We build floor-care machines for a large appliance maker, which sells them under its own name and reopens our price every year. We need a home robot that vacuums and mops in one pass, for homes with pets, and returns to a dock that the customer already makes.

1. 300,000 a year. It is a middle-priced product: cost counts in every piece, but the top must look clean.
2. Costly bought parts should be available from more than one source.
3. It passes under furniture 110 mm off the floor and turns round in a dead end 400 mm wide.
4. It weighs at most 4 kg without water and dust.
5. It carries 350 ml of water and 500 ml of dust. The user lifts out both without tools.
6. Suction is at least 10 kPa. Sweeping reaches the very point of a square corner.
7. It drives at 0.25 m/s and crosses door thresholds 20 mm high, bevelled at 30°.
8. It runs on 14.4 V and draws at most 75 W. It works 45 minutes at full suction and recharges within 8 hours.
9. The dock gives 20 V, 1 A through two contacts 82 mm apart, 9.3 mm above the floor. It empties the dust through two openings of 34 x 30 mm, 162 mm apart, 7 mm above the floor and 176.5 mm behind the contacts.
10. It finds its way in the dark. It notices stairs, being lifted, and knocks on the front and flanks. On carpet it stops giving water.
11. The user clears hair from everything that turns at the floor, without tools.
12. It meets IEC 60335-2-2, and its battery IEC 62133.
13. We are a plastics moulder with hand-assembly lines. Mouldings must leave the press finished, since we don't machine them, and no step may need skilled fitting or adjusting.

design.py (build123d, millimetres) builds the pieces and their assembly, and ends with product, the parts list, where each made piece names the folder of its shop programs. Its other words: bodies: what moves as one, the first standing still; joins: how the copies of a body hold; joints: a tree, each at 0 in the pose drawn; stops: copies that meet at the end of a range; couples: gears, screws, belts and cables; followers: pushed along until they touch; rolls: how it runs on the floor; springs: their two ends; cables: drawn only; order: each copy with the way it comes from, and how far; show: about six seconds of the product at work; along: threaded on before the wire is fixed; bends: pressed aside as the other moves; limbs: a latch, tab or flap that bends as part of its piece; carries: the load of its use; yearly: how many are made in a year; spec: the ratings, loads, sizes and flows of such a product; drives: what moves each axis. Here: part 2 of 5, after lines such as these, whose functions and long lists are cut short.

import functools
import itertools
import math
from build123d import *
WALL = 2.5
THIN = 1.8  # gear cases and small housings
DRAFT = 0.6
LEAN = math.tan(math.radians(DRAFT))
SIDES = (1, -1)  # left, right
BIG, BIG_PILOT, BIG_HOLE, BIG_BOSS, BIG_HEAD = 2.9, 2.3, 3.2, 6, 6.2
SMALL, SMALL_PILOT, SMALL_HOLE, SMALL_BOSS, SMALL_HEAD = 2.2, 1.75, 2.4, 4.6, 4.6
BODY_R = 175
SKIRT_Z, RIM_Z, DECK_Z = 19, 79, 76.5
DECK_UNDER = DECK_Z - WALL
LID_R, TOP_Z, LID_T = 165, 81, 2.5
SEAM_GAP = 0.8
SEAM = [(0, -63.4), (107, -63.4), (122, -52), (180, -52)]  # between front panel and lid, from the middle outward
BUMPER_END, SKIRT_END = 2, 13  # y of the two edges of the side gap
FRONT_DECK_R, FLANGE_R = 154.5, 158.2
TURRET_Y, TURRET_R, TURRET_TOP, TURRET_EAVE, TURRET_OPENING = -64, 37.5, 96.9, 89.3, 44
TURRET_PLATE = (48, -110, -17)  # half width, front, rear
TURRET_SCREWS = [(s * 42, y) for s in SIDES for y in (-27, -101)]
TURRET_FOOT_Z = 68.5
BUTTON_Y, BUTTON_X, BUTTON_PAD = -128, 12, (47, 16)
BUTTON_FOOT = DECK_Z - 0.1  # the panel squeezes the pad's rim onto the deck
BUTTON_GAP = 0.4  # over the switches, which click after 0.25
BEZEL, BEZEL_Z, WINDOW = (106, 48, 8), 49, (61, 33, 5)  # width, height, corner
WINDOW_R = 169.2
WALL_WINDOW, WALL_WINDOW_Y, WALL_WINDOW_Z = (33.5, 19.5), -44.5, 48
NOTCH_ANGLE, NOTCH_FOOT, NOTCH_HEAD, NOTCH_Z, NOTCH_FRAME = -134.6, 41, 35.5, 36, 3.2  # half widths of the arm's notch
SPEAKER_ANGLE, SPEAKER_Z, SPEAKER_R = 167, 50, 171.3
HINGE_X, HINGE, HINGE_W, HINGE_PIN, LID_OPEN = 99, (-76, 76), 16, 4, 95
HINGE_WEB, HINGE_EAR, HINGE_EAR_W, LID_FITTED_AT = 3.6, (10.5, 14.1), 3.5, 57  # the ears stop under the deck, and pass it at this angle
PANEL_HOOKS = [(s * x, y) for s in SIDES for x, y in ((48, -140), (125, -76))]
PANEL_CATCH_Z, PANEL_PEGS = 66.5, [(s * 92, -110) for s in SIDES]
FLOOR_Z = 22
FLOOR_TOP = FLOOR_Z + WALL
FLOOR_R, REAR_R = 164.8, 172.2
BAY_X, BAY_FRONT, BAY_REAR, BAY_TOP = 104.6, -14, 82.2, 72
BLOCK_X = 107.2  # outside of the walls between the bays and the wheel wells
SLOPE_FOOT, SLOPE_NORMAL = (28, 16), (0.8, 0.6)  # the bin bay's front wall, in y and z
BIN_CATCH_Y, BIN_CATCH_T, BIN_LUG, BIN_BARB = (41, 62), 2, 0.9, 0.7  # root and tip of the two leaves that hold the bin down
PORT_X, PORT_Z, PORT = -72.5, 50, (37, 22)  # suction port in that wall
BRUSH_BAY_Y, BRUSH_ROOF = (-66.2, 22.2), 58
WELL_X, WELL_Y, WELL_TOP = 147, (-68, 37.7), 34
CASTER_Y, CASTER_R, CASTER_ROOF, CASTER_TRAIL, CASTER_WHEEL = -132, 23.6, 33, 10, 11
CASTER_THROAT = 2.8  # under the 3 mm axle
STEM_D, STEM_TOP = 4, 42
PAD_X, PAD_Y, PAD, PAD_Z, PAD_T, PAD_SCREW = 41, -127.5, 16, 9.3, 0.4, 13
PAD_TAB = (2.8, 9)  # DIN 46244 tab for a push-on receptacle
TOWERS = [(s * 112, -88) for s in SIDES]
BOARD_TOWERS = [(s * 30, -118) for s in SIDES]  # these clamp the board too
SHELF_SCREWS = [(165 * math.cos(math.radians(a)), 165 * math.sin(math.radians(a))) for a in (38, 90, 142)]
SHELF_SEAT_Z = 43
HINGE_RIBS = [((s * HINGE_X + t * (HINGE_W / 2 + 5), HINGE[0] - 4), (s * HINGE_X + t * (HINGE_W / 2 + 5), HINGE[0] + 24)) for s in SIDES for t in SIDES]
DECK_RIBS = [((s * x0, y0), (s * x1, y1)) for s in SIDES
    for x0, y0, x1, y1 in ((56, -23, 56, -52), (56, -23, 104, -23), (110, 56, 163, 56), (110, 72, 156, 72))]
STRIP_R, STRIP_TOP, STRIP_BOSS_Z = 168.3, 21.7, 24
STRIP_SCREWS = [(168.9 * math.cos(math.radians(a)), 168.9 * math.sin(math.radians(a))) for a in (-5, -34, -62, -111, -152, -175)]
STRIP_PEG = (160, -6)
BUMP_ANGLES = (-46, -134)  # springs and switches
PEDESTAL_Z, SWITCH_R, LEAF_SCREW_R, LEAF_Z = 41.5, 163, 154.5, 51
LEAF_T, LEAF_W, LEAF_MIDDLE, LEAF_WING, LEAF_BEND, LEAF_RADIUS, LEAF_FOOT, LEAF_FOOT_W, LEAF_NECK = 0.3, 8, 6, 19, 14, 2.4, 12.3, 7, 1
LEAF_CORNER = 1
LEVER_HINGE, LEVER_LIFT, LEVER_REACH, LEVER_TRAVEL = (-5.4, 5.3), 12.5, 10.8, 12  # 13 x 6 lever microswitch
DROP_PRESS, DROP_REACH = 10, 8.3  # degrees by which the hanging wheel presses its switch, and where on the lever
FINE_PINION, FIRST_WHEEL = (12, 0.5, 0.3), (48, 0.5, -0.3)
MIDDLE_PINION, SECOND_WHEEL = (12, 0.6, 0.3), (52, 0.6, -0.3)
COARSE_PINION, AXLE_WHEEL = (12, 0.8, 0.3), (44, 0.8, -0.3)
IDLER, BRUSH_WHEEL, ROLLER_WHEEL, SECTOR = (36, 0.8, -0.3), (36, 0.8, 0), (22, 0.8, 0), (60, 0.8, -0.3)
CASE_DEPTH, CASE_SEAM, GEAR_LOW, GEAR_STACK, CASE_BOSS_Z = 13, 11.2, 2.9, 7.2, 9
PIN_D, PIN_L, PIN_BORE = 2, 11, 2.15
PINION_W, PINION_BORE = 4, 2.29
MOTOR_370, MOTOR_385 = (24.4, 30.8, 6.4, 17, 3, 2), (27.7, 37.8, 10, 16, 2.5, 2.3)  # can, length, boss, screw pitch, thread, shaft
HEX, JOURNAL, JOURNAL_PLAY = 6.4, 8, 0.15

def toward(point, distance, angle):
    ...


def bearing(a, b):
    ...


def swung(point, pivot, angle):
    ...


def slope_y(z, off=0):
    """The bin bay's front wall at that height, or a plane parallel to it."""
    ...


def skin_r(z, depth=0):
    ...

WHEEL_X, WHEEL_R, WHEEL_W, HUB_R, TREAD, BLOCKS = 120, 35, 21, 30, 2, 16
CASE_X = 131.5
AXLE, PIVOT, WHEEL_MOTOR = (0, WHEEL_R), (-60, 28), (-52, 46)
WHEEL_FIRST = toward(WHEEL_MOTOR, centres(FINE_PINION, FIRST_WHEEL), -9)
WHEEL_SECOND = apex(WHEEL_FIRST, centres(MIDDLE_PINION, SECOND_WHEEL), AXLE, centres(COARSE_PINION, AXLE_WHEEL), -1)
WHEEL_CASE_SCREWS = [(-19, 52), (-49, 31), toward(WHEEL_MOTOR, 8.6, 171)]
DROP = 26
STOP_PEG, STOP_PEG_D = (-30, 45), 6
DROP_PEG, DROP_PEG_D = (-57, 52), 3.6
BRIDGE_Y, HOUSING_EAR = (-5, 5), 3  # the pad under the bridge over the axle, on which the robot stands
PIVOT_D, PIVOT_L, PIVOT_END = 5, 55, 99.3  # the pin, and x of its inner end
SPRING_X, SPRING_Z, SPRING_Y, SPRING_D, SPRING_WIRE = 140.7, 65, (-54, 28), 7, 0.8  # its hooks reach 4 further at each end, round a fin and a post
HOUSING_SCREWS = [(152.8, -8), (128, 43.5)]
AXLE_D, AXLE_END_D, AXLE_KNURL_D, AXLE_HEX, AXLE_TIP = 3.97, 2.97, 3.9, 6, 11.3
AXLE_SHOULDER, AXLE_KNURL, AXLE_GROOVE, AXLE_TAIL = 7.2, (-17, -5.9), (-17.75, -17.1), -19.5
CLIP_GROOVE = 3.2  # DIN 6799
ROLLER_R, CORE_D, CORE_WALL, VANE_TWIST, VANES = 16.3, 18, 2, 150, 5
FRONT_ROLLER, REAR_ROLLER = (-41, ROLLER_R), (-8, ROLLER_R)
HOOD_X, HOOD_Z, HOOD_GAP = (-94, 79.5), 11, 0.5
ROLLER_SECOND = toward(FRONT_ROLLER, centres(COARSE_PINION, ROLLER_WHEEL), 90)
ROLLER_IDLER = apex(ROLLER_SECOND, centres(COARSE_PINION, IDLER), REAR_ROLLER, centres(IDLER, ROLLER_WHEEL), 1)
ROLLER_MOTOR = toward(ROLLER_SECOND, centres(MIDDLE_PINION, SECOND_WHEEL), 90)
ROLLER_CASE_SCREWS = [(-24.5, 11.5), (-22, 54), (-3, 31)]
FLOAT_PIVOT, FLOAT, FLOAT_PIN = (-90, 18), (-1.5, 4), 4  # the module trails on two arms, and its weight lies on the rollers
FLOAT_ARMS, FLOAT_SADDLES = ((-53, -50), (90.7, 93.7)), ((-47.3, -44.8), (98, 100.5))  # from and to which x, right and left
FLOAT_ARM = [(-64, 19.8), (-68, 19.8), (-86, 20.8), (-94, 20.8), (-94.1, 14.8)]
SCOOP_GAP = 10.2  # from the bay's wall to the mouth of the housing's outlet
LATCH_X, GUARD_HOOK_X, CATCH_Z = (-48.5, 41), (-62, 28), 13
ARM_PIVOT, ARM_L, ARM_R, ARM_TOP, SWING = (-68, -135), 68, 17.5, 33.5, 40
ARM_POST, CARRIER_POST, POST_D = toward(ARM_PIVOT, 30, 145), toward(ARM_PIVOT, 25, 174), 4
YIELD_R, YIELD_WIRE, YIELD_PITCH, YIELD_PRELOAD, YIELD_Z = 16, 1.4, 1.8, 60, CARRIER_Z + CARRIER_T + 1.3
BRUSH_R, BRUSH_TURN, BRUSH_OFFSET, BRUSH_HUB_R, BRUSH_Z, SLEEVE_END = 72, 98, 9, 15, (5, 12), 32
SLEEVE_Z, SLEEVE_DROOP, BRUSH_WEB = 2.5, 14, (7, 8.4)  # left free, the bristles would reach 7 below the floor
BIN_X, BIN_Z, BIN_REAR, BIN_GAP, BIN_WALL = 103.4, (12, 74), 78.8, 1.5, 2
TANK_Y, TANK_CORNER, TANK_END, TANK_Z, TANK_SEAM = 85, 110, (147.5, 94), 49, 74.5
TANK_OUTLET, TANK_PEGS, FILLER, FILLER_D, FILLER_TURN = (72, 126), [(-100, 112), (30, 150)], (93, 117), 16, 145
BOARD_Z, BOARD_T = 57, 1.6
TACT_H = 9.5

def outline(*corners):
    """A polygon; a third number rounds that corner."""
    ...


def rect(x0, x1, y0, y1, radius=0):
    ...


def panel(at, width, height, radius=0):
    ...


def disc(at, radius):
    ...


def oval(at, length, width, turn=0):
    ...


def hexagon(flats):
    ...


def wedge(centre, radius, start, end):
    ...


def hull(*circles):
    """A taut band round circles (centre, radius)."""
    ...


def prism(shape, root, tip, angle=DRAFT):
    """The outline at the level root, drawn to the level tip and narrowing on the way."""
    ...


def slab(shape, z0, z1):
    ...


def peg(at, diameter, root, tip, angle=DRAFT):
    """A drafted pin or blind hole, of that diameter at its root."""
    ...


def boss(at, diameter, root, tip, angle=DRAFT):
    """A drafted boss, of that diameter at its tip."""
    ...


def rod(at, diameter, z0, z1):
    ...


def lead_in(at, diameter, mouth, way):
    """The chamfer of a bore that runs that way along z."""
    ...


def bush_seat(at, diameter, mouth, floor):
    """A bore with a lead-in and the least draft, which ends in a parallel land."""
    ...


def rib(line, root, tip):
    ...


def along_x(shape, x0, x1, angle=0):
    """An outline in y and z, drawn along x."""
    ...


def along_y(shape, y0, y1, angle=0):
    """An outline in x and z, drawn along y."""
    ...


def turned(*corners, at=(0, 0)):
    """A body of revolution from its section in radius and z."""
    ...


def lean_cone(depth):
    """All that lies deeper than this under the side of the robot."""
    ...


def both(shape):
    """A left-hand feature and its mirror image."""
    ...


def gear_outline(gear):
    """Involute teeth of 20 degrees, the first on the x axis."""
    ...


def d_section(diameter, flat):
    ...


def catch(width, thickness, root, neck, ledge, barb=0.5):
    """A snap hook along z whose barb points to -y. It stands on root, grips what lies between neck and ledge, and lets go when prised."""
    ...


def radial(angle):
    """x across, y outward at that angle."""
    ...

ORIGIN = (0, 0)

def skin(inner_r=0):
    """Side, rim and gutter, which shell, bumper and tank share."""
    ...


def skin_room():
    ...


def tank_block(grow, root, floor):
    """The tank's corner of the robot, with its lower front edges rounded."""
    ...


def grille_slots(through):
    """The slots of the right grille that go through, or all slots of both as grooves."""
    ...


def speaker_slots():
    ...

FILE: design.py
def make_top_shell():
    rear = lambda inset: outline((185, SKIRT_END + 6.5 + 1.2 * inset), (165 - 0.3 * inset, 7 + inset), (-165 + 0.3 * inset, 7 + inset),
        (-185, SKIRT_END + 6.5 + 1.2 * inset), (-185, 185), (185, 185))
    half, front, back = TURRET_PLATE
    seat_z = DECK_Z - 2
    with BuildPart() as shell:
        # Rear half with its skirt, front deck with its lip, and the tank's shelf
        add(skin() & prism(rear(0), SKIRT_Z, RIM_Z + 1))
        add(prism(disc(ORIGIN, FRONT_DECK_R), 70, DECK_Z) & slab(rect(-160, 160, -160, 12), 70, DECK_Z))
        add(tank_block(0, RIM_Z + 1, TANK_Z), mode=Mode.SUBTRACT)
        room = (skin_room() & prism(rear(WALL), SKIRT_Z - 1, RIM_Z)) + prism(disc(ORIGIN, FRONT_DECK_R - WALL + 0.5) & rect(-160, 160, -160, 20),
            SKIRT_Z - 1, DECK_UNDER)
        add(room - tank_block(WALL, RIM_Z + 1, TANK_Z - WALL), mode=Mode.SUBTRACT)
        add(rod(ORIGIN, 2 * FLOOR_R + 1, SKIRT_Z - 1, FLOOR_TOP + 0.3), mode=Mode.SUBTRACT)
        # Lip of the bin bay, seat of the turret cover, saddles of the hinges, catches of the panel, and the speaker's pocket
        add(prism(rect(-BAY_X - 2, BAY_X + 2, BAY_FRONT - 2, TANK_Y - 1, 2), DECK_UNDER + 1, BAY_TOP + 0.2))
        add(prism(rect(-half - 2.2, half + 2.2, front - 2.2, back + 2.2, 4), DECK_UNDER + 1, seat_z - WALL))
        add([prism(panel((s * HINGE_X, HINGE[0]), HINGE_W + 13, 8.4), DECK_UNDER + 1, HINGE[1] - 4) for s in SIDES])
        add([prism(rect(x - 5, x + 5, y - 2.2, y + 0.5), DECK_UNDER + 1, PANEL_CATCH_Z) for x, y in PANEL_HOOKS])
        pocket = prism(rect(-16.3, 16.3, SPEAKER_R - 7.1, BODY_R), DECK_UNDER + 1, SPEAKER_Z - 12) - prism(rect(-14.4, 14.4, SPEAKER_R - 5.15, BODY_R + 2),
            SPEAKER_Z - 13, DECK_UNDER)
        add(radial(SPEAKER_ANGLE) * pocket & lean_cone(1))
        add([rib(line, DECK_UNDER + 1, 69) for line in DECK_RIBS + HINGE_RIBS])
        # Cups for the screws, and the collar of the tank's seat
        cups = [(at, DECK_Z, BOARD_Z) for at in TOWERS] + [(at, DECK_Z, BOARD_Z + BOARD_T) for at in BOARD_TOWERS] + [(at, TANK_Z, SHELF_SEAT_Z)
            for at in SHELF_SCREWS]
        add([boss(at, 9.6, top - 1, z) for at, top, z in cups] + [boss(at, 8.2, seat_z - 1, TURRET_FOOT_Z - THIN) for at in TURRET_SCREWS]
            + [peg(TANK_OUTLET, 15, TANK_Z - 1, TANK_Z - 10.8)])
        add([boss(at, BIG_HEAD, top + 1, z + 2) for at, top, z in cups] + [rod(at, BIG_HOLE, z, z + 2) for at, _, z in cups], mode=Mode.SUBTRACT)
        add([boss(at, SMALL_BOSS + 0.3, DECK_Z, TURRET_FOOT_Z) for at in TURRET_SCREWS]
            + [rod(at, SMALL_HOLE, TURRET_FOOT_Z - THIN, TURRET_FOOT_Z) for at in TURRET_SCREWS], mode=Mode.SUBTRACT)
        # Openings
        add([prism(rect(-BAY_X + 0.1, BAY_X - 0.1, BAY_FRONT, TANK_Y + 5, 2), RIM_Z, BAY_TOP - 1),
            prism(rect(-BLOCK_X - 0.6, BLOCK_X + 0.6, 60, TANK_Y + 0.2), 40, BAY_TOP + 0.2)], mode=Mode.SUBTRACT)
        add([slab(rect(-half - 0.2, half + 0.2, front - 0.2, back + 0.2, 2), seat_z, RIM_Z), rod((0, TURRET_Y), 74, 70, RIM_Z)], mode=Mode.SUBTRACT)
        add([prism(rect(s * HINGE_X - wide / 2 - 0.3, s * HINGE_X + wide / 2 + 0.3, HINGE[0] - 6, HINGE[0] + far), DECK_Z + 0.5, 70) for s in SIDES
            for wide, far in ((HINGE_W, 19), (HINGE_WEB, 34.5))], mode=Mode.SUBTRACT)
        ear_way = HINGE_W / 2 + HINGE_EAR_W + 0.3
        add([prism(rect(s * HINGE_X - ear_way, s * HINGE_X + ear_way, HINGE[0] + 4.6, HINGE[0] + HINGE_EAR[0] - 0.2), DECK_Z + 0.5, 70) for s in SIDES],
            mode=Mode.SUBTRACT)
        saddle = hull((HINGE, HINGE_PIN / 2 + 0.1), ((HINGE[0], HINGE[1] + 5), HINGE_PIN / 2 + 0.2))
        add(both(along_x(saddle, HINGE_X - HINGE_W / 2 - 4.4, HINGE_X + HINGE_W / 2 + 4.4)), mode=Mode.SUBTRACT)
        add([prism(rect(x - 4.2, x + 4.2, y - 0.1, y + 2.8), DECK_Z + 0.5, PANEL_CATCH_Z - 1) for x, y in PANEL_HOOKS], mode=Mode.SUBTRACT)
        small = [rod((s * BUTTON_X, BUTTON_Y), 6, 70, RIM_Z) for s in SIDES] + [rod((-81, -25.5), 1.6, 70, RIM_Z)] + [rod(at, 5.4, TANK_Z - 3, TANK_Z + 1)
            for at in TANK_PEGS]
        add(small + [rod(at, 2.5, DECK_UNDER, DECK_Z) for at in PANEL_PEGS]
            + [peg(TANK_OUTLET, 11, TANK_Z, TANK_Z - 9), rod(TANK_OUTLET, 6, TANK_Z - 11, TANK_Z - 9)], mode=Mode.SUBTRACT)
        add(grille_slots(False), mode=Mode.SUBTRACT)
        # The bin's two leaves, each with a barb that is ramped both ways, and its front guides
        face, (root, tip) = BAY_X - 0.1, BIN_CATCH_Y
        crest = BIN_X + BIN_LUG - BIN_BARB
        slot = rect(face + BIN_CATCH_T, face + BIN_CATCH_T + 1.8, root, tip + 1.6) + rect(face - 1, face + BIN_CATCH_T + 1, tip, tip + 1.6)
        add(both(prism(slot, DECK_Z + 0.5, 70)), mode=Mode.SUBTRACT)
        barb = outline((face + 0.5, BIN_Z[1] - 0.15), (face, BIN_Z[1] - 0.15), (crest, BIN_Z[1] + 0.6), (crest, BIN_Z[1] + 1.2), (face, DECK_Z),
            (face + 0.5, DECK_Z))
        add(both(along_y(barb, tip - 6, tip - 0.5)) + both(prism(rect(39, 41, BAY_FRONT - 1, BAY_FRONT + 1.3), BAY_TOP + 0.2, DECK_Z)))
        add(grille_slots(True) + speaker_slots(), mode=Mode.SUBTRACT)
    return shell.part


@functools.cache
def top_plate():
    """Lid and front panel before they are parted: a plate with a lip, open round the turret."""
    under = TOP_Z - LID_T
    with BuildPart() as plate:
        add(turned((0, under), (LID_R - 1.8, under), (LID_R - 1.7, DECK_Z + 0.4), (LID_R, DECK_Z + 0.4), (LID_R - 0.1, TOP_Z, 1), (0, TOP_Z)))
        add(turned((0, under - 1), (TURRET_OPENING, under - 1), (TURRET_OPENING, TOP_Z - 1), (TURRET_OPENING + 3, TOP_Z - 0.2),
            (TURRET_OPENING + 3, TOP_Z + 1), (0, TOP_Z + 1), at=(0, TURRET_Y)), mode=Mode.SUBTRACT)
    return plate.part


def beside_seam(side):
    line = [(-x, y) for x, y in SEAM[:0:-1]] + SEAM[1:]
    return prism(outline(*[(x, y + side * SEAM_GAP / 2) for x, y in line], (180, side * 180), (-180, side * 180)), DECK_Z, TOP_Z + 1)


def make_front_panel():
    under = TOP_Z - LID_T
    with BuildPart() as front:
        add(top_plate() & beside_seam(-1))
        add([Pos(x, y) * catch(7, 1, under + 0.5, DECK_Z, PANEL_CATCH_Z - 0.05, 0.8) for x, y in PANEL_HOOKS])
        # Feet and locating pegs on the deck, and caps over the hinge pins
        feet = [(s * x, y) for s in SIDES for x, y in ((60, -72), (75, -118), (138, -60), (110, -100))] + [(0, -148)]
        add([prism(panel(at, 8, 1.3), under + 0.5, DECK_Z) for at in feet] + [peg(at, 2.4, under + 0.5, DECK_UNDER) for at in PANEL_PEGS])
        add([prism(panel((s * HINGE_X + t * (HINGE_W / 2 + 2.4), HINGE[0]), 3, 4), under + 0.5, HINGE[1] + HINGE_PIN / 2 + 0.1) for s in SIDES for t in SIDES])
        add(slab(oval((0, BUTTON_Y), BUTTON_PAD[0] + 0.5, BUTTON_PAD[1] + 0.5), under, TOP_Z), mode=Mode.SUBTRACT)
    return front.part


def make_lid():
    under = TOP_Z - LID_T
    with BuildPart() as lid:
        add(top_plate() & beside_seam(1))
        add([prism(panel((s * 130, 60), 1.3, 12), under + 0.5, DECK_Z) for s in SIDES])  # it rests on these
        add([rod((s * HINGE_X + t * 5, HINGE[0] + 35), 2, under - 0.7, under + 0.5) for s in SIDES for t in SIDES])  # these locate the hinges
        add(slab(rect(-22, 22, LID_R - 6, LID_R + 1), DECK_Z, under), mode=Mode.SUBTRACT)  # finger notch
    return lid.part

def make_lid_hinge():
    """A gooseneck about its own pin, along x."""
    inner, outer, top = 14.2, 17.9, TOP_Z - LID_T - HINGE[1]
    gusset = outline((inner + 2, top - 1), (inner + 1, -7), (34, top - THIN), (34, top - 1))
    ear = Rot(0, 0, -LID_OPEN) * rect(*HINGE_EAR, DECK_UNDER - HINGE[1] - 3.3, DECK_UNDER - HINGE[1])
    with BuildSketch() as side:
        add(wedge(ORIGIN, outer, -108, 20) - disc(ORIGIN, inner))
        add([Rot(0, 0, -100) * rect(0, inner + 1, -2, 2), ear])
        add(rect(inner + 1, 38, top - THIN, top))
        Circle(HINGE_PIN / 2 + 0.3)
        add(rect(0, 50, top, 20), mode=Mode.SUBTRACT)
    with BuildPart() as hinge:
        add([along_x(side.sketch, 0, s * HINGE_W / 2, DRAFT) for s in SIDES])
        add([along_x(disc(ORIGIN, HINGE_PIN / 2), s * HINGE_W / 2, s * (HINGE_W / 2 + 4), DRAFT) for s in SIDES])
        add([along_x(gusset, 0, s * HINGE_WEB / 2, DRAFT) for s in SIDES])
        add([along_x(ear, s * (HINGE_W / 2 - 0.5), s * (HINGE_W / 2 + HINGE_EAR_W), DRAFT) for s in SIDES])
        add([along_x(rect(33.9, 36.1, top - 0.8, top + 1), s * 3.9, s * HINGE_W) for s in SIDES], mode=Mode.SUBTRACT)
    return hinge.part


def make_turret_cover():
    half, front, back = TURRET_PLATE
    at, seat_z, ring = (0, TURRET_Y), DECK_Z - 2, TURRET_R + 0.3
    post = turned((TURRET_R - 2, TURRET_EAVE + 0.5), (TURRET_R - 0.1, TURRET_EAVE + 0.5), (ring + 2, TOP_Z - 1), (ring + 0.05, TOP_Z - 1))
    with BuildPart() as cover:
        add(turned((0, TURRET_TOP), (TURRET_R - 0.2, TURRET_TOP, 1.6), (TURRET_R, TURRET_EAVE), (TURRET_R - 2, TURRET_EAVE),
            (TURRET_R - 2.2, TURRET_TOP - 2, 0.6), (0, TURRET_TOP - 2), at=at))
        add(slab(rect(-half, half, front, back, 2), seat_z, DECK_Z))
        add(turned((ring - 1, DECK_Z - 1), (ring + 4.9, DECK_Z - 1), (ring + 4.8, TOP_Z - 2.2), (ring + 2.2, TOP_Z - 0.6), (ring - 1, TOP_Z - 0.6), at=at))
        add(turned((0, seat_z - 1), (ring + 2.6, seat_z - 1), (ring + 2.5, TOP_Z - 3.6), (ring, TOP_Z - 2.4), (ring, TOP_Z), (0, TOP_Z), at=at),
            mode=Mode.SUBTRACT)
        add([Pos(*at) * Rot(0, 0, a) * (post & prism(rect(20, 50, -2.3, 2.3), TOP_Z - 2, TURRET_EAVE + 1, 1)) for a in (-90, 30, 150)])
        add([boss(screw, SMALL_BOSS, seat_z + 1, TURRET_FOOT_Z) for screw in TURRET_SCREWS])
        add([peg(screw, SMALL_PILOT, TURRET_FOOT_Z, seat_z) for screw in TURRET_SCREWS], mode=Mode.SUBTRACT)
    return cover.part


def make_button_pad():
    (length, width), under = BUTTON_PAD, TOP_Z - LID_T
    with BuildPart() as pad:
        add([slab(oval(ORIGIN, length, width), under, TOP_Z), slab(oval(ORIGIN, length + 4, width + 4), BUTTON_FOOT, under)])
        add(slab(oval(ORIGIN, length + 2, width + 2), BUTTON_FOOT, under - 1), mode=Mode.SUBTRACT)
        add([peg((s * BUTTON_X, 0), 4.5, under, BOARD_Z + BOARD_T + TACT_H + BUTTON_GAP) for s in SIDES])
    return pad.part


# Bumper


def notch(grow):
    """The arm's way out, seen from outside."""
    rake = (NOTCH_FOOT - NOTCH_HEAD) / (NOTCH_Z - SKIRT_Z)
    foot, head = NOTCH_FOOT + 1.05 * grow + 4 * rake, NOTCH_HEAD + 1.05 * grow - grow * rake
    return radial(NOTCH_ANGLE) * along_y(outline((-foot, SKIRT_Z - 4), (foot, SKIRT_Z - 4), (head, NOTCH_Z + grow, 3 + grow),
        (-head, NOTCH_Z + grow, 3 + grow)), 150, 190)


def bezel_outline(grow):
    return panel((0, BEZEL_Z), BEZEL[0] + 2 * grow, BEZEL[1] + 2 * grow, BEZEL[2] + grow)


def wall_window_outline(grow):
    return oval((WALL_WINDOW_Y, WALL_WINDOW_Z), WALL_WINDOW[0] + 2 * grow, WALL_WINDOW[1] + 2 * grow)


def front_half(end):
    return prism(outline((185, end + 12), (165, end - 12), (-165, end - 12), (-185, end + 12), (-185, -185), (185, -185)), SKIRT_Z - 1, RIM_Z + 1)


def make_bumper():
    with BuildPart() as bumper:
        add(skin(FLANGE_R) - skin_room())
        add(front_half(BUMPER_END), mode=Mode.INTERSECT)
        add([prism(hull((at, SMALL_BOSS / 2), (toward(at, 3.2, bearing(ORIGIN, at)), 1.6)), STRIP_BOSS_Z + 7, STRIP_BOSS_Z) for at in STRIP_SCREWS])
        add([radial(a) * prism(rect(1, 9, 170.7, 173.5), DECK_UNDER + 1, PEDESTAL_Z) for a in BUMP_ANGLES])  # these work the switches
        add([peg(at, SMALL_PILOT, STRIP_BOSS_Z, STRIP_BOSS_Z + 5.5) for at in STRIP_SCREWS], mode=Mode.SUBTRACT)
        add([notch(NOTCH_FRAME + 0.15), along_y(bezel_outline(0.1), -220, -150), along_x(wall_window_outline(0.1), -220, -150)], mode=Mode.SUBTRACT)
    return bumper.part


def make_bumper_strip():
    outer = skin_r(STRIP_TOP, WALL) - 0.15
    with BuildPart() as strip:
        add(slab(disc(ORIGIN, outer) - disc(ORIGIN, STRIP_R), SKIRT_Z, STRIP_TOP) & front_half(BUMPER_END - 0.5))
        add(notch(NOTCH_FRAME) & turned((170, SKIRT_Z), (BODY_R + 0.5, SKIRT_Z), (BODY_R + 0.25, 41), (170.3, 41)))  # the frame that bridges the arm's notch
        add([peg(at, 6.6, SKIRT_Z + 0.4, STRIP_BOSS_Z, 2) for at in STRIP_SCREWS])
        # Tabs that slide between floor and bottom cover, and the pegs that limit the travel
        add(both(slab(rect(STRIP_PEG[0] - 3.5, STRIP_R + 1, STRIP_PEG[1] - 4, STRIP_PEG[1] + 3.5, 1), SKIRT_Z, STRIP_TOP))
            + [radial(a) * slab(rect(-4, 4, 161, STRIP_R + 1, 1), SKIRT_Z, STRIP_TOP) for a in (-50, -82)])
        add(both(rod(STRIP_PEG, 4, STRIP_TOP, FLOOR_TOP + 0.3)))
        add([notch(0)] + [peg(at, SMALL_HEAD, SKIRT_Z, STRIP_BOSS_Z - 2) for at in STRIP_SCREWS]
            + [boss(at, SMALL_HOLE, SKIRT_Z, STRIP_BOSS_Z) for at in STRIP_SCREWS], mode=Mode.SUBTRACT)
    return strip.part


def funnel(grow, inner_r, outer_r):
    """The bezel's flare, from the window out to the bumper's face, and straight on beyond both."""

    def wrapped(width, height, corner, depth):
        edges = Plane.XZ * panel((0, BEZEL_Z), width + 2 * grow, height + 2 * grow, corner + grow).wire()
        return Wire([Edge.make_spline([(p.X, depth(p.X), p.Z) for p in (e.position_at(k / 6) for k in range(7))]) for e in edges.order_edges()])

    mouth = (BEZEL[0] - 5, BEZEL[1] - 5, BEZEL[2] - 2)
    round_at = lambda radius: lambda x: -math.sqrt(radius**2 - x**2)
    return Solid.make_loft([wrapped(*WINDOW, lambda x: -150), wrapped(*WINDOW, round_at(inner_r)), wrapped(*mouth, round_at(outer_r)),
        wrapped(*mouth, lambda x: -190)], ruled=True)


def make_bezel():
    with BuildPart() as bezel:
        add([along_y(bezel_outline(0.05), -160, -190, DRAFT) & lean_cone(0),
            along_y(panel((0, BEZEL_Z - 1.2), BEZEL[0] + 4, BEZEL[1] + 1.6, BEZEL[2]), -150, -190) & lean_cone(WALL)])
        add(rod(ORIGIN, 2 * WINDOW_R, 0, 100), mode=Mode.SUBTRACT)
        add(lean_cone(WALL + 1.4) - along_y(panel((0, BEZEL_Z), WINDOW[0] + 8, WINDOW[1] + 8, WINDOW[2] + 4), -140, -190), mode=Mode.SUBTRACT)
        add(funnel(0, WINDOW_R + 1.8, BODY_R + 0.3), mode=Mode.SUBTRACT)
    return bezel.part


def make_front_window():
    with BuildPart() as window:
        add(along_y(panel((0, BEZEL_Z), WINDOW[0] + 6, WINDOW[1] + 6, WINDOW[2] + 3), -150, -190) & rod(ORIGIN, 2 * WINDOW_R, 0, 100))
        add(rod(ORIGIN, 2 * WINDOW_R - 3, 0, 100), mode=Mode.SUBTRACT)
    return window.part


def make_wall_window():
    with BuildPart() as window:
        add([along_x(wall_window_outline(0), -150, -190) & lean_cone(0), along_x(wall_window_outline(2), -150, -190) & lean_cone(WALL)])
        add(lean_cone(WALL + 1.2), mode=Mode.SUBTRACT)
    return window.part


def bent_strip(thickness, radius, *runs):
    """The side view of a strip that starts at the origin along x, on top of that axis: lengths and bends (degrees, up is positive) in turn."""
    point, heading, parts = ORIGIN, 0, []
    for length, bend in itertools.zip_longest(runs[::2], runs[1::2]):
        parts.append(Pos(*point) * Rot(0, 0, heading) * rect(0, length, 0, thickness))
        point = toward(point, length, heading)
        if bend:
            centre = toward(point, radius + thickness if bend > 0 else -radius, heading + 90)
            start = bearing(centre, point)
            parts.append(wedge(centre, radius + thickness, *sorted((start, start + bend))) - disc(centre, radius))
            point, heading = swung(point, centre, bend), heading + bend
    return parts[0] + parts[1:]


LEAF_FOOT_Y = -(LEAF_W / 2 + LEAF_NECK + LEAF_RADIUS + LEAF_T)  # the foot's underside
LEAF_TIP = (LEAF_MIDDLE + LEAF_RADIUS * math.sin(math.radians(LEAF_BEND)) + LEAF_WING * math.cos(math.radians(LEAF_BEND)),
    LEAF_T + LEAF_RADIUS * (1 - math.cos(math.radians(LEAF_BEND))) + LEAF_WING * math.sin(math.radians(LEAF_BEND)))
LEAF_R = math.sqrt(skin_r(LEAF_Z - LEAF_FOOT_Y + LEAF_W / 2, WALL) ** 2 - LEAF_TIP[0] ** 2) - LEAF_TIP[1] - 0.02  # its tips bear on the bumper


def make_bumper_spring():
    """A bow with a foot: x along it, y up, z toward the bumper."""
    with BuildPart() as leaf:
        add(both(along_y(bent_strip(LEAF_T, LEAF_RADIUS, LEAF_MIDDLE, LEAF_BEND, LEAF_WING), -LEAF_W / 2, LEAF_W / 2)))
        add(Rot(0, 0, 180) * along_x(bent_strip(LEAF_T, LEAF_RADIUS, LEAF_W / 2 + LEAF_NECK, -90, LEAF_FOOT), -LEAF_FOOT_W / 2, LEAF_FOOT_W / 2))
        ends = leaf.edges().filter_by(lambda e: abs(e.length - LEAF_T) < 1e-6)
        fillet([e for e in ends if abs(e.center().X) > LEAF_TIP[0] - 1 or e.center().Z < -LEAF_FOOT], LEAF_CORNER)
        add(along_y(disc((0, LEAF_SCREW_R - LEAF_R), SMALL_HOLE / 2), 0, -10), mode=Mode.SUBTRACT)
    return leaf.part


PAD_RADIUS, PAD_FOOT = 0.5, 7.5
PAD_FLAT = PAD / 2 - PAD_RADIUS - PAD_T
PAD_RISE = FLOOR_Z - PAD_Z - PAD_RADIUS - PAD_T


def make_charging_pad():
    with BuildPart() as pad:
        add(along_x(bent_strip(PAD_T, PAD_RADIUS, PAD_FLAT, 90, PAD_RISE - PAD_RADIUS - PAD_T, -90, PAD_FOOT), -PAD / 2, PAD / 2))
        add(Rot(0, 0, 180) * along_x(bent_strip(PAD_T, PAD_RADIUS, PAD_FLAT, 90, PAD_RISE), -PAD / 2, PAD / 2))
        add(slab(rect(-PAD_TAB[0] / 2, PAD_TAB[0] / 2, -PAD / 2, PAD_T - PAD / 2), FLOOR_Z - PAD_Z, FLOOR_Z - PAD_Z + PAD_TAB[1]))
        add(rod((0, PAD_SCREW), SMALL_HOLE, 5, 20), mode=Mode.SUBTRACT)
    return pad.part


# Caster


def make_caster_fork():
    rim, roof, cheek = CASTER_R - 1, 2 * CASTER_WHEEL + 1, 11.6
    bowl = lambda depth: turned((0, 6 + depth), (rim - 0.2 - depth, 6 + depth, 16 - depth), (rim - depth, roof + 2), (0, roof + 2))
    housing = prism(rect(-cheek - 2, cheek + 2, -4.4, 30), 5, roof + 3)
    with BuildPart() as fork:
        add([bowl(0), along_x(hull(((CASTER_TRAIL, CASTER_WHEEL), 4), ((CASTER_TRAIL, 19), 7)), -20, 20)
            & prism(rect(-cheek - 2.6, cheek + 2.6, 0, 20), roof, 5)])
        add(bowl(2) - housing, mode=Mode.SUBTRACT)
        add(boss(ORIGIN, 8.4, roof, CASTER_ROOF - 1.4))
        add([prism(rect(-cheek, cheek, -2.2, 30, 1), 5, roof), peg(ORIGIN, 4, CASTER_ROOF - 1.4, roof + 1.2),
            along_x(disc((CASTER_TRAIL, CASTER_WHEEL), 1.48), -30, 30)], mode=Mode.SUBTRACT)
        throat = [(1.9, 5), (CASTER_THROAT / 2 + 0.02, CASTER_WHEEL - 1.6), (CASTER_THROAT / 2, CASTER_WHEEL)]  # the roller is prised out through it, to clear hair
        add(along_x(outline(*[(CASTER_TRAIL + y, z) for y, z in throat], *[(CASTER_TRAIL - y, z) for y, z in throat[::-1]]), -30, 30), mode=Mode.SUBTRACT)
    return fork.part


def make_caster_roller():
    half = 11
    with BuildSketch() as section:
        with BuildLine():
            ThreePointArc((8.5, -half), (CASTER_WHEEL, 0), (8.5, half))
            Polyline((8.5, half), (6.5, half), (6.3, 1), (3.4, 1), (3.2, half), (1.7, half), (1.58, 0), (1.7, -half), (3.2, -half), (3.4, -1), (6.3, -1),
                (6.5, -half), (8.5, -half))
        make_face()
    with BuildPart() as roller:
        add(turned(section.sketch))
        add([Rot(0, 0, a) * prism(rect(CASTER_WHEEL - 0.6, 13, -0.5, 0.5), s * 8, 0) for a in range(0, 360, 20) for s in SIDES], mode=Mode.SUBTRACT)
    return roller.part


STEM_Z, STEM_COLLAR, STEM_END = -6.8, (7, 1.4), STEM_TOP - CASTER_ROOF + 3.6  # from the underside of its collar
STEM_GROOVE = (STEM_TOP - CASTER_ROOF + 1.55, STEM_TOP - CASTER_ROOF + 2.2)
STEM_RINGS, STEM_RING_D = ((-5.6, -4.8), (-3.8, -3)), 3.5  # the fork's bore closes into these


def make_caster_stem():
    r = STEM_D / 2
    with BuildPart() as stem:
        add(turned((0, STEM_Z), (r, STEM_Z, 0.3), (r, 0), (STEM_COLLAR[0] / 2, 0, 0.3), (STEM_COLLAR[0] / 2, STEM_COLLAR[1], 0.3), (r, STEM_COLLAR[1]),
            (r, STEM_END, 0.3), (0, STEM_END)))
        add([slab(disc(ORIGIN, 3) - disc(ORIGIN, d / 2), *span) for d, span in ((CLIP_GROOVE, STEM_GROOVE), *[(STEM_RING_D, ring) for ring in STEM_RINGS])],
            mode=Mode.SUBTRACT)
    return stem.part


# Gears and what the three gear cases share


def make_first_gear():
    with BuildPart() as gear:
        add([slab(gear_outline(FIRST_WHEEL), 0, 2.8), slab(gear_outline(MIDDLE_PINION), 2.8, GEAR_STACK)])
        add([slab(disc(ORIGIN, 9.6) - disc(ORIGIN, 4), 0, 0.9), rod(ORIGIN, PIN_BORE, 0, GEAR_STACK), lead_in(ORIGIN, PIN_BORE, 0, 1)], mode=Mode.SUBTRACT)
    return gear.part


def make_second_gear():
    with BuildPart() as gear:
        add([slab(gear_outline(SECOND_WHEEL), 0, 3), slab(gear_outline(COARSE_PINION), 3, GEAR_STACK)])
        add([slab(disc(ORIGIN, 12.8) - disc(ORIGIN, 5), 0, 1), rod(ORIGIN, PIN_BORE, 0, GEAR_STACK), lead_in(ORIGIN, PIN_BORE, GEAR_STACK, -1)], mode=Mode.SUBTRACT)
    return gear.part


GEAR_W = 3.8
ROLLER_HEX = (13, 21.7)  # root and tip, from the back of the roller's gear
BRUSH_JOURNAL = (8.4, ARM_TOP - GEAR_LOW - BRUSH_Z[1])
BRUSH_STUD = (3, 4.2, 1)  # neck and head of the stud on the brush gear, and thickness of the soft lip that snaps over it


def dished_wheel(gear, hub_r):
    """A wheel whose web is thinner than its rim."""
    web = disc(ORIGIN, gear[1] * (gear[0] / 2 - 4.2)) - disc(ORIGIN, hub_r)
    return slab(gear_outline(gear), 0, GEAR_W) - [slab(web, 0, 0.8), slab(web, GEAR_W - 0.8, GEAR_W)]


def make_axle_gear():
    with BuildPart() as gear:
        add([dished_wheel(AXLE_WHEEL, 6.8), rod(ORIGIN, 11, GEAR_W, AXLE_SHOULDER - GEAR_LOW)])
        add(slab(hexagon(AXLE_HEX - 0.03), 0, AXLE_SHOULDER - GEAR_LOW), mode=Mode.SUBTRACT)  # its flats bear 20 MPa at the drive's peak
        chamfer(gear.faces().sort_by(Axis.Z)[0:2].sort_by(SortBy.AREA)[0].inner_wires()[0].edges(), 0.3)
    return gear.part


def make_idler():
    with BuildPart() as gear:
        add([dished_wheel(IDLER, 4.2), peg(ORIGIN, 5, GEAR_W, GEAR_STACK)])
        add([rod(ORIGIN, PIN_BORE, 0, GEAR_STACK), lead_in(ORIGIN, PIN_BORE, 0, 1)], mode=Mode.SUBTRACT)
    return gear.part


def journal(z0, z1):
    """A parallel journal for a bush. Two side cores form it, and their flash stays on its two flats."""
    diameter = JOURNAL - JOURNAL_PLAY
    return slab(disc(ORIGIN, diameter / 2) & panel(ORIGIN, 2 * JOURNAL, diameter - 0.2), z0, z1)


def make_roller_gear():
    with BuildPart() as gear:
        add([slab(gear_outline(ROLLER_WHEEL), 0, GEAR_W), journal(GEAR_W, ROLLER_HEX[0]), prism(hexagon(HEX), *ROLLER_HEX)])
        add(peg(ORIGIN, 3.6, 0, 18), mode=Mode.SUBTRACT)
    return gear.part


def make_brush_gear():
    end, (neck, head, lip) = ARM_TOP - GEAR_LOW - BRUSH_WEB[1], BRUSH_STUD
    under = end + BRUSH_WEB[1] - BRUSH_WEB[0] + lip
    with BuildPart() as gear:
        add([dished_wheel(BRUSH_WHEEL, 5.8), peg(ORIGIN, 10, GEAR_W, BRUSH_JOURNAL[0]), journal(*BRUSH_JOURNAL),
            prism(Rot(0, 0, 30) * hexagon(HEX), BRUSH_JOURNAL[1], end)])  # the journal's side cores also form the hexagon and the stud, and part on two corners
        add(turned((0, end - 0.5), (neck / 2, end - 0.5), (neck / 2, under), (head / 2, under), (head / 2, under + 0.3), (neck / 2 - 0.1, under + 1), (0, under + 1)))
        add(peg(ORIGIN, 4.2, 0, 19), mode=Mode.SUBTRACT)
    return gear.part


def pinion(gear, bore):
    with BuildPart() as part:
        extrude(gear_outline(gear), PINION_W)
        Hole(bore / 2)
    return part.part


def make_fine_pinion():
    bore = MOTOR_370[5] - 0.06  # acetal, pressed on the knurl of the motor's shaft
    with BuildPart() as gear:
        add(pinion(FINE_PINION, bore))
        add(lead_in(ORIGIN, bore, 0, 1), mode=Mode.SUBTRACT)
    return gear.part


def make_roller_pinion():
    return pinion(MIDDLE_PINION, PINION_BORE)


def make_swing_pinion():
    with BuildPart() as gear:
        extrude(gear_outline(COARSE_PINION), 4.2)
        add(slab(d_section(2.97, 1), 0, 4.2), mode=Mode.SUBTRACT)  # D shaft of the N20 gear motor
    return gear.part


def motor_screws(at, motor, turn):
    return [toward(at, s * motor[3] / 2, turn) for s in SIDES]


def gear_case(plan, motor_at, motor, turn, pins, screws, through=False):
    """A cup with the motor on its floor; each gear pin is shut in between it and the cover. plan(grow) gives its outline."""
    pin_floor = (CASE_DEPTH - PIN_L) / 2 - 0.05
    with BuildPart() as case:
        add(prism(plan(0), CASE_SEAM, 0))
        add(prism(plan(-THIN), CASE_SEAM, THIN), mode=Mode.SUBTRACT)
        add([rod(at, 5, 1, GEAR_LOW - 0.1) for at in pins] + [boss(at, SMALL_BOSS, 1, CASE_BOSS_Z) for at in screws])
        add([slab(Pos(*at) * hexagon(PIN_D - 0.09), pin_floor, GEAR_LOW) for at in pins], mode=Mode.SUBTRACT)  # the pin crushes the six flats, which spares the boss
        add([lead_in(at, PIN_D - 0.1, GEAR_LOW - 0.1, -1) for at in pins], mode=Mode.SUBTRACT)
        add([boss(at, SMALL_HOLE, CASE_BOSS_Z, 0) if through else peg(at, SMALL_PILOT, CASE_BOSS_Z, 3) for at in screws], mode=Mode.SUBTRACT)
        add([rod(motor_at, motor[2] + 0.1, 0, THIN)] + [rod(at, motor[4] + 0.3, 0, THIN) for at in motor_screws(motor_at, motor, turn)], mode=Mode.SUBTRACT)
    return case.part


def gear_cover(plan, pins, screws):
    """The plate that closes such a cup, with a lip that centres it."""
    with BuildPart() as cover:
        add([prism(plan(0), CASE_SEAM, CASE_DEPTH, 2), prism(plan(-THIN - 0.1) - plan(-THIN - 1.1), CASE_SEAM, CASE_SEAM - 0.7, 5)])
        add([rod(at, 5, GEAR_LOW + GEAR_STACK + 0.1, CASE_SEAM) for at in pins] + [rod(at, 6.6, CASE_BOSS_Z, CASE_SEAM) for at in screws])
        add([rod(at, PIN_D + 0.02, GEAR_LOW, (CASE_DEPTH + PIN_L) / 2 + 0.05) for at in pins]
            + [lead_in(at, PIN_D + 0.2, GEAR_LOW + GEAR_STACK + 0.1, 1) for at in pins], mode=Mode.SUBTRACT)
        add([rod(at, SMALL_HEAD, CASE_BOSS_Z + THIN, CASE_DEPTH) for at in screws] + [rod(at, SMALL_HOLE, CASE_BOSS_Z, CASE_SEAM) for at in screws],
            mode=Mode.SUBTRACT)
    return cover.part



WHEEL_MOTOR_TURN = bearing(WHEEL_MOTOR, WHEEL_FIRST) + 90
PIVOT_TUBE = BLOCK_X + 0.3 - CASE_X


def wheel_plan(grow):
    train = hull((WHEEL_MOTOR, 14 + grow), (WHEEL_FIRST, 14.9 + grow), (WHEEL_SECOND, 18.6 + grow), (AXLE, 20.8 + grow))
    return train + hull((PIVOT, 5 + grow), (WHEEL_CASE_SCREWS[1], 5.6 + grow), (WHEEL_MOTOR, 12 + grow))


@functools.cache
def make_left_wheel_case():
    y, z = SPRING_Y[0], SPRING_Z
    fin = outline((y - 6, 55), (y + 1.5, 55), (y, z - 3.5), (y, z + 4, 1), (y - 4.5, z + 4, 1), (y - 4.5, z + 1.5), (y - 3.2, z), (y - 4.5, z - 1.5))
    with BuildPart() as case:
        add(gear_case(wheel_plan, WHEEL_MOTOR, MOTOR_370, WHEEL_MOTOR_TURN, [WHEEL_FIRST, WHEEL_SECOND], WHEEL_CASE_SCREWS))
        add(prism(fin - wheel_plan(-1), CASE_SEAM, 2 * (SPRING_X - CASE_X) - CASE_SEAM))  # the spring hooks on this
        add([peg(PIVOT, 9, 1, PIVOT_TUBE), peg(PIVOT, 9, 1, CASE_BOSS_Z + 1.3), peg(AXLE, 11.6, 1, -5.4)])
        add([boss(PIVOT, PIVOT_D + 0.15, CASE_SEAM, PIVOT_TUBE), *bush_seat(AXLE, 8, THIN, -5.4)], mode=Mode.SUBTRACT)
    return case.part


@functools.cache
def make_left_wheel_cover():
    with BuildPart() as cover:
        add(gear_cover(wheel_plan, [WHEEL_FIRST, WHEEL_SECOND], WHEEL_CASE_SCREWS))
        add([peg(AXLE, 9.6, CASE_SEAM, AXLE_SHOULDER + 0.2), peg(PIVOT, 8.4, CASE_DEPTH, WELL_X - CASE_X - 0.4), peg(STOP_PEG, STOP_PEG_D, CASE_DEPTH, 18),
            peg(DROP_PEG, DROP_PEG_D, CASE_DEPTH, 22)])
        add([*bush_seat(AXLE, 6, AXLE_SHOULDER + 0.2, 11.5), boss(PIVOT, PIVOT_D + 0.15, CASE_BOSS_Z, 16), lead_in(PIVOT, PIVOT_D + 0.2, WELL_X - CASE_X - 0.4, -1),
            peg(STOP_PEG, 2.4, 18, CASE_DEPTH)], mode=Mode.SUBTRACT)
    return cover.part


def make_right_wheel_case():
    return mirror(make_left_wheel_case(), Plane.XY)


def make_right_wheel_cover():
    return mirror(make_left_wheel_cover(), Plane.XY)


HANGING = swung(DROP_PEG, PIVOT, -DROP)  # the peg meets the switch in the last 4 of the wheel's 27 of drop
DROP_SWITCH = (WELL_X + WALL, HANGING[0] + DROP_PEG_D / 2 + LEVER_HINGE[1] + DROP_REACH * math.tan(math.radians(LEVER_LIFT - DROP_PRESS)) + 0.1,
    HANGING[1] + DROP_REACH + LEVER_HINGE[0])


@functools.cache
def make_left_wheel_housing():
    inner, outer, rear, top, ledge = BLOCK_X + 0.2, WELL_X + WALL, WELL_Y[1] + WALL, 73.4, 59.5
    arch = lambda t: along_x(outline((-45, 20), (45, 20), (45, 57 - 1.2 * t), (22 - 0.3 * t, top - t, 12 - t), (-14 + 0.3 * t, top - t, 12 - t),
        (-45, 53.2 - 1.2 * t)), 90, 160)
    switch_back, switch_foot, pin_end = DROP_SWITCH[1] + 1.5, DROP_SWITCH[2] - 6.4, PIVOT_END + PIVOT_L + 0.3
    hook = Vector(SPRING_X, *swung((SPRING_Y[0], SPRING_Z), PIVOT, -DROP))
    spring_way = Plane(hook, x_dir=(1, 0, 0), z_dir=Vector(SPRING_X, SPRING_Y[1], SPRING_Z) - hook)
    with BuildPart() as housing:
        add([prism(rect(inner, CASE_X + 2, -31, rear), WELL_TOP, top) & arch(0), prism(rect(CASE_X, outer, -42, rear), WELL_TOP, ledge)])
        add(prism(rect(outer - 1, outer + 7.9, -42, switch_back + 2), WELL_TOP, switch_foot + 10))  # seat of the drop switch
        add([slab(hull((at, 3.8), (toward(at, 3.6, a), 3.9)), WELL_TOP, WELL_TOP + HOUSING_EAR) for at, a in zip(HOUSING_SCREWS, (180, -90))])
        add([prism(rect(100, CASE_X + 0.3, -50, WELL_Y[1]), WELL_TOP - 1, top) & arch(2), prism(rect(100, WELL_X, -50, WELL_Y[1]), WELL_TOP - 1, ledge - 2)],
            mode=Mode.SUBTRACT)
        add([boss((SPRING_X, SPRING_Y[1] + 2), d, ledge - 1, z) for d, z in ((3.9, SPRING_Z + 4), (6, SPRING_Z - SPRING_D / 2 - 0.2))])  # the spring hooks on this
        add(prism(rect(CASE_X + 0.4, WELL_X + 1, *BRIDGE_Y), ledge - 1, 54) - along_x(wheel_plan(0), CASE_X - 1, WELL_X + 2))
        add(prism(rect(CASE_X - 2, WELL_X - 0.01, -50, BRIDGE_Y[0] + 0.5), WELL_TOP - 1, 62), mode=Mode.SUBTRACT)
        add(spring_way.location * rod(ORIGIN, SPRING_D + 0.6, 0, 55), mode=Mode.SUBTRACT)  # a trough for the spring of the hanging wheel
        y, clear = STOP_PEG[0], STOP_PEG[1] + STOP_PEG_D / 2 + 0.3
        add(along_x(outline((y - 3.7, WELL_TOP - 1), (y + 9.1, WELL_TOP - 1), (y + 8.8, clear), (y - 3.3, clear)), WELL_X - 1, outer + 1), mode=Mode.SUBTRACT)
        add([prism(rect(outer - 0.1, outer + 6.1, -50, switch_back + 0.17), ledge + 1, switch_foot), prism(rect(outer + 0.1, outer + 6, -50, switch_back), WELL_TOP - 1, switch_foot - 2),
            prism(rect(outer + 1.6, outer + 4.4, switch_back - 1, switch_back + 3), ledge, switch_foot + 0.5)], mode=Mode.SUBTRACT)
        add([rod(at, BIG_HOLE, WELL_TOP, WELL_TOP + HOUSING_EAR) for at in HOUSING_SCREWS], mode=Mode.SUBTRACT)
        # An arm whose finger keeps the pivot pin in, and a hook that keeps the leads off the spring
        add(prism(outline((outer + 6.2, -41), (outer + 6.2, -42.5), (pin_end, -45), (pin_end, PIVOT[0] - 3), (pin_end + THIN, PIVOT[0] - 3), (outer + 7.8, -50), (outer + 7.8, -41)),
            WELL_TOP, WELL_TOP + 5))
        add(prism(rect(pin_end, pin_end + THIN, PIVOT[0] - 3, PIVOT[0] + 3), WELL_TOP, PIVOT[1] - 2))
        add(along_y(outline((CASE_X + 1, 69), (141.6, 69), (141.55, top), (140.3, top), (140.25, 70.4), (CASE_X + 1, 70.4)), -17, -10)
            & prism(rect(CASE_X, 150, -15.5, -11.5), 69, top))
    return housing.part


def make_right_wheel_housing():
    return mirror(make_left_wheel_housing(), Plane.YZ)


def make_axle():
    """A hexagon for the gear between two journals, and a knurled tail for the hub that passes through the bush."""
    r, end_r, tail_r = AXLE_D / 2, AXLE_END_D / 2, AXLE_KNURL_D / 2
    with BuildPart() as axle:
        with BuildSketch(Plane.XZ):
            Polygon((0, AXLE_TAIL), (tail_r - 0.3, AXLE_TAIL), (tail_r, AXLE_TAIL + 0.3), (tail_r, AXLE_GROOVE[0]), (CLIP_GROOVE / 2, AXLE_GROOVE[0]),
                (CLIP_GROOVE / 2, AXLE_GROOVE[1]), (tail_r, AXLE_GROOVE[1]), (tail_r, AXLE_KNURL[1]), (r, AXLE_KNURL[1] + 0.2),
                (r, AXLE_SHOULDER), (end_r, AXLE_SHOULDER), (end_r, AXLE_TIP - 0.3), (end_r - 0.3, AXLE_TIP), (0, AXLE_TIP), align=None)
        revolve(axis=Axis.Z)
        add(slab(hexagon(AXLE_HEX), GEAR_LOW, AXLE_SHOULDER))
    return axle.part


def make_wheel_hub():
    half, crown = WHEEL_W / 2, WHEEL_W / 2 * LEAN
    with BuildPart() as hub:
        add(turned((0, -5.5), (4.2, -5.5), (4.3, -1.1), (HUB_R - 2.4, -1.1), (HUB_R - 2.2, -half), (HUB_R - crown, -half), (HUB_R, 0), (HUB_R - crown, half),
            (HUB_R - 2.2, half), (HUB_R - 2.4, 1.1),
                   (8.7, 1.1), (8.5, half - 0.5), (7, half - 0.5), (6.8, 1.1), (4.3, 1.1), (4.2, 5.6), (0, 5.6)))  # the ring round the bearing's boss keeps hair out
        add([Rot(0, 0, a) * prism(rect(3.6, HUB_R - 1.5, -0.75, 0.75), 0, -5) for a in range(30, 360, 60)])
        add([rod(ORIGIN, AXLE_KNURL_D - 0.09, -6, 6), lead_in(ORIGIN, AXLE_KNURL_D, 5.6, -1)], mode=Mode.SUBTRACT)
    return hub.part


def make_tyre():
    half, pitch = WHEEL_W / 2, 360 / BLOCKS
    with BuildSketch() as tread:
        add(disc(ORIGIN, WHEEL_R - TREAD))
        add([wedge(ORIGIN, WHEEL_R, (k - 0.31) * pitch, (k + 0.31) * pitch) for k in range(BLOCKS)])
        for sipe in (-0.19, -0.065, 0.065, 0.19):  # fine grooves across each block
            with PolarLocations(WHEEL_R, BLOCKS, sipe * pitch):
                Rectangle(0.7, 0.5, mode=Mode.SUBTRACT)
    with BuildPart() as tyre:
        add([prism(tread.sketch, 0, half), Rot(0, 0, pitch / 2) * prism(tread.sketch, 0, -half)])  # two staggered rows of blocks
        add(turned((0, -half), (HUB_R - half * LEAN, -half), (HUB_R, 0), (HUB_R - half * LEAN, half), (0, half)), mode=Mode.SUBTRACT)
    return tyre.part


def coil(outer, wire, length):
    with BuildPart() as spring:
        with BuildSketch():
            Circle(outer / 2)
            Circle(outer / 2 - wire, mode=Mode.SUBTRACT)
        extrude(amount=length)
    return spring.part


WHEEL_SPRING_L = SPRING_Y[1] - SPRING_Y[0]
YIELD_OFFSET = YIELD_R + YIELD_WIRE / 2 + POST_D / 2 - 0.07  # from the coil's axis, across a leg, to the middle of its post
YIELD_FROM, YIELD_TO = (bearing(ARM_PIVOT, post) % 360 + s * math.degrees(math.acos(YIELD_OFFSET / math.dist(ARM_PIVOT, post))) for post, s in ((ARM_POST, 1), (CARRIER_POST, -1)))
YIELD_WOUND, YIELD_LEGS = 3 * 360 + YIELD_TO - YIELD_FROM, (27, 20)
YIELD_PATH = Helix(YIELD_PITCH, YIELD_PITCH * YIELD_WOUND / 360, YIELD_R).rotate(Axis.Z, YIELD_FROM)
YIELD_TIPS = [YIELD_PATH @ end + Vector(*toward(ORIGIN, leg, angle)) for end, angle, leg in zip((0, 1), (YIELD_FROM - 90, YIELD_TO + 90), YIELD_LEGS)]


def make_wheel_spring():
    return coil(SPRING_D, SPRING_WIRE, WHEEL_SPRING_L)


def make_arm_spring():
    """Its lower leg bears on the arm's post and its upper one on the carrier's; a knock on the arm winds it up."""
    with BuildPart() as spring:
        ends = [Plane(YIELD_PATH @ end, z_dir=YIELD_PATH % end) * disc(ORIGIN, YIELD_WIRE / 2) for end in (0, 1)]
        sweep(ends[0], YIELD_PATH, is_frenet=True)
        for end, leg in enumerate(YIELD_LEGS):
            extrude(ends[end], leg, YIELD_TIPS[end] - YIELD_PATH @ end)
    return spring.part

# Roller module

ROLLER_MOTOR_TURN = bearing(ROLLER_MOTOR, ROLLER_IDLER) + 90
ROLLERS = (FRONT_ROLLER, REAR_ROLLER)
BUSH_BOSS, CAP_BLOCK = 15.6, 11
LUG_Z = swung(PIVOT, FLOAT_PIVOT, -FLOAT[0])[1] + PIVOT_D / 2 - 0.06  # off the floor, the module hangs by a lug at each end on the wheels' pivot pins


def float_lug():
    return rect(-63.8, -58.5, LUG_Z, LUG_Z + 2.4)


def roller_plan(grow):
    return hull((FRONT_ROLLER, 11.8 + grow), (REAR_ROLLER, 11.8 + grow), (ROLLER_CASE_SCREWS[2], 5.4 + grow), (ROLLER_CASE_SCREWS[1], 5.4 + grow),
        (ROLLER_IDLER, 17.4 + grow),
                (ROLLER_MOTOR, 13.2 + grow), (ROLLER_SECOND, 18.5 + grow))


def make_roller_case():
    with BuildPart() as case:
        add(gear_case(roller_plan, ROLLER_MOTOR, MOTOR_385, ROLLER_MOTOR_TURN, [ROLLER_SECOND, ROLLER_IDLER], ROLLER_CASE_SCREWS, through=True))
        add([peg(at, BUSH_BOSS, 0, -5.4) for at in ROLLERS])
        add([part for at in ROLLERS for part in bush_seat(at, 12, THIN, -5.4)], mode=Mode.SUBTRACT)
    return case.part


def make_roller_cover():
    arm_face, pin_end, lug_end = (x - HOOD_X[1] for x in (FLOAT_ARMS[1][1], FLOAT_SADDLES[1][1] - 0.2, BAY_X - 0.2))
    with BuildPart() as cover:
        add(gear_cover(roller_plan, [ROLLER_SECOND, ROLLER_IDLER], ROLLER_CASE_SCREWS))
        add(prism(outline(*FLOAT_ARM, (-47, FLOAT_ARM[-1][1]), (-47, 34.5), (-64, 34.5)) - roller_plan(-3), CASE_SEAM, arm_face))
        add([peg(FLOAT_PIVOT, FLOAT_PIN + 0.1, arm_face, pin_end), prism(float_lug(), arm_face, lug_end), peg(REAR_ROLLER, 6, CASE_SEAM, GEAR_LOW + GEAR_W + 0.3)])
        add([rod(ROLLER_MOTOR, 3.2, CASE_BOSS_Z, CASE_DEPTH), peg(REAR_ROLLER, 3, CASE_DEPTH, GEAR_LOW + GEAR_W + 2)], mode=Mode.SUBTRACT)
    return cover.part


def on_slope(off, up):
    """A point in y and z, this far off the suction port toward the bin and this far up the wall."""
    ny, nz = SLOPE_NORMAL
    return slope_y(PORT_Z) + off * ny - up * nz, PORT_Z + off * nz + up * ny


def make_roller_housing():
    x0, x1 = HOOD_X
    reach = ROLLER_R + HOOD_GAP

    def hood(t, low):
        front, rear, top = FRONT_ROLLER[0] - reach - t, REAR_ROLLER[0] + reach + t, ROLLER_R + reach + t
        return outline((front - 0.2, low), (front + 0.1, top, reach + t - 0.2), (rear - 0.1, top, reach + t - 0.2), (rear + 0.2, low))

    def scoop(t, root):
        top, foot = on_slope(-SCOOP_GAP + (0.5 if t == 0 else 0), PORT[1] / 2 + t), on_slope(-SCOOP_GAP + (0.5 if t == 0 else 0), -PORT[1] / 2 - t)
        side = outline(top, toward(top, (top[1] - root) / SLOPE_NORMAL[1], 180 + bearing(ORIGIN, SLOPE_NORMAL)), (foot[0] + (0.3 if t else -1.2), root), foot)
        return along_x(side, -110, 0) & prism(panel((PORT_X, -20), PORT[0] + 2 * t + 0.3, 90), root, 60)

    stop = swung((-23.5, BRUSH_ROOF), FLOAT_PIVOT, -FLOAT[1])
    arm_x, foot = FLOAT_ARMS[0], FLOAT_ARM[-1][1]
    with BuildPart() as housing:
        add([along_x(hood(THIN, HOOD_Z), x0, x1), scoop(THIN, 28)])
        add(along_x(outline((-61.5, HOOD_Z), (-50, HOOD_Z), (-50, 34), (-63.9, 34), (-64, 30)), x0, x0 + 2.4))
        add([along_x(outline(*FLOAT_ARM, (-58, foot), (-58, 24)), -60, -40) & prism(rect(*arm_x, -100, -50), foot, 25),
            along_x(disc(FLOAT_PIVOT, FLOAT_PIN / 2), arm_x[1] - 1, FLOAT_SADDLES[0][1] - 0.3)])
        add([prism(rect(x0 + 2, x1 - 2, -70, 20), HOOD_Z - 1, 40) & along_x(hood(0, HOOD_Z - 1), x0, x1), scoop(0, 26)], mode=Mode.SUBTRACT)
        # Pads for the gear case's screws; the lower and upper stops; ledges for the guard
        (ya, za), (yb, zb), (yc, zc) = ROLLER_CASE_SCREWS
        pad = lambda y, root, tip: prism(rect(x1 - 6.8, x1 + 2, y - 2.5, y + 2.5), root, tip) & slab(rect(0, x1, -70, 20), 0, 70)
        add([pad(ya, 34, za - 3), pad(yb, 34, zb + 3), pad(yc, 33.5, 35.5), pad(yc, 33.5, zc - 3.5), along_x(float_lug(), x0, -BAY_X + 0.2, DRAFT)])
        add(prism(rect(-21.2, -18.8, stop[0] - 5, stop[0] + 0.2), 34, stop[1]))
        add([slab(rect(x - 7, x + 7, 10, 12.6), HOOD_Z, CATCH_Z) for x in LATCH_X]
            + [slab(rect(x - 5, x + 5, -62.4, -59), HOOD_Z, CATCH_Z) for x in GUARD_HOOK_X])
        # Seats of the bearing caps and of the gear case's bosses
        caps = [outline((y - CAP_BLOCK / 2 - 0.2, 9), (y + CAP_BLOCK / 2 + 0.2, 9), (y + CAP_BLOCK / 2 + 0.05, z + CAP_BLOCK / 2),
            (y - CAP_BLOCK / 2 - 0.05, z + CAP_BLOCK / 2)) for y, z in ROLLERS]
        add([along_x(cap, x0 - 1, x0 + 3) for cap in caps]
            + [along_x(hull(((y, z), BUSH_BOSS / 2 + 0.05), ((y, 0), BUSH_BOSS / 2 + 0.3)), x1 - 3, x1 + 1) for y, z in ROLLERS], mode=Mode.SUBTRACT)
        add(housing_pins(), mode=Mode.SUBTRACT)
    return housing.part


def housing_pins():
    """The pilots of the gear case's screws."""
    return [along_x(disc(at, SMALL_PILOT / 2), HOOD_X[1], HOOD_X[1] - 6, DRAFT) for at in ROLLER_CASE_SCREWS]


LATCH_ROOT, LATCH_PEG_Z, LATCH_TOP = (25, 14.7), 9.5, 11
LATCH_SCREWS = [(x - math.copysign(LATCH_ROOT[0], x), LATCH_ROOT[1]) for x in LATCH_X]
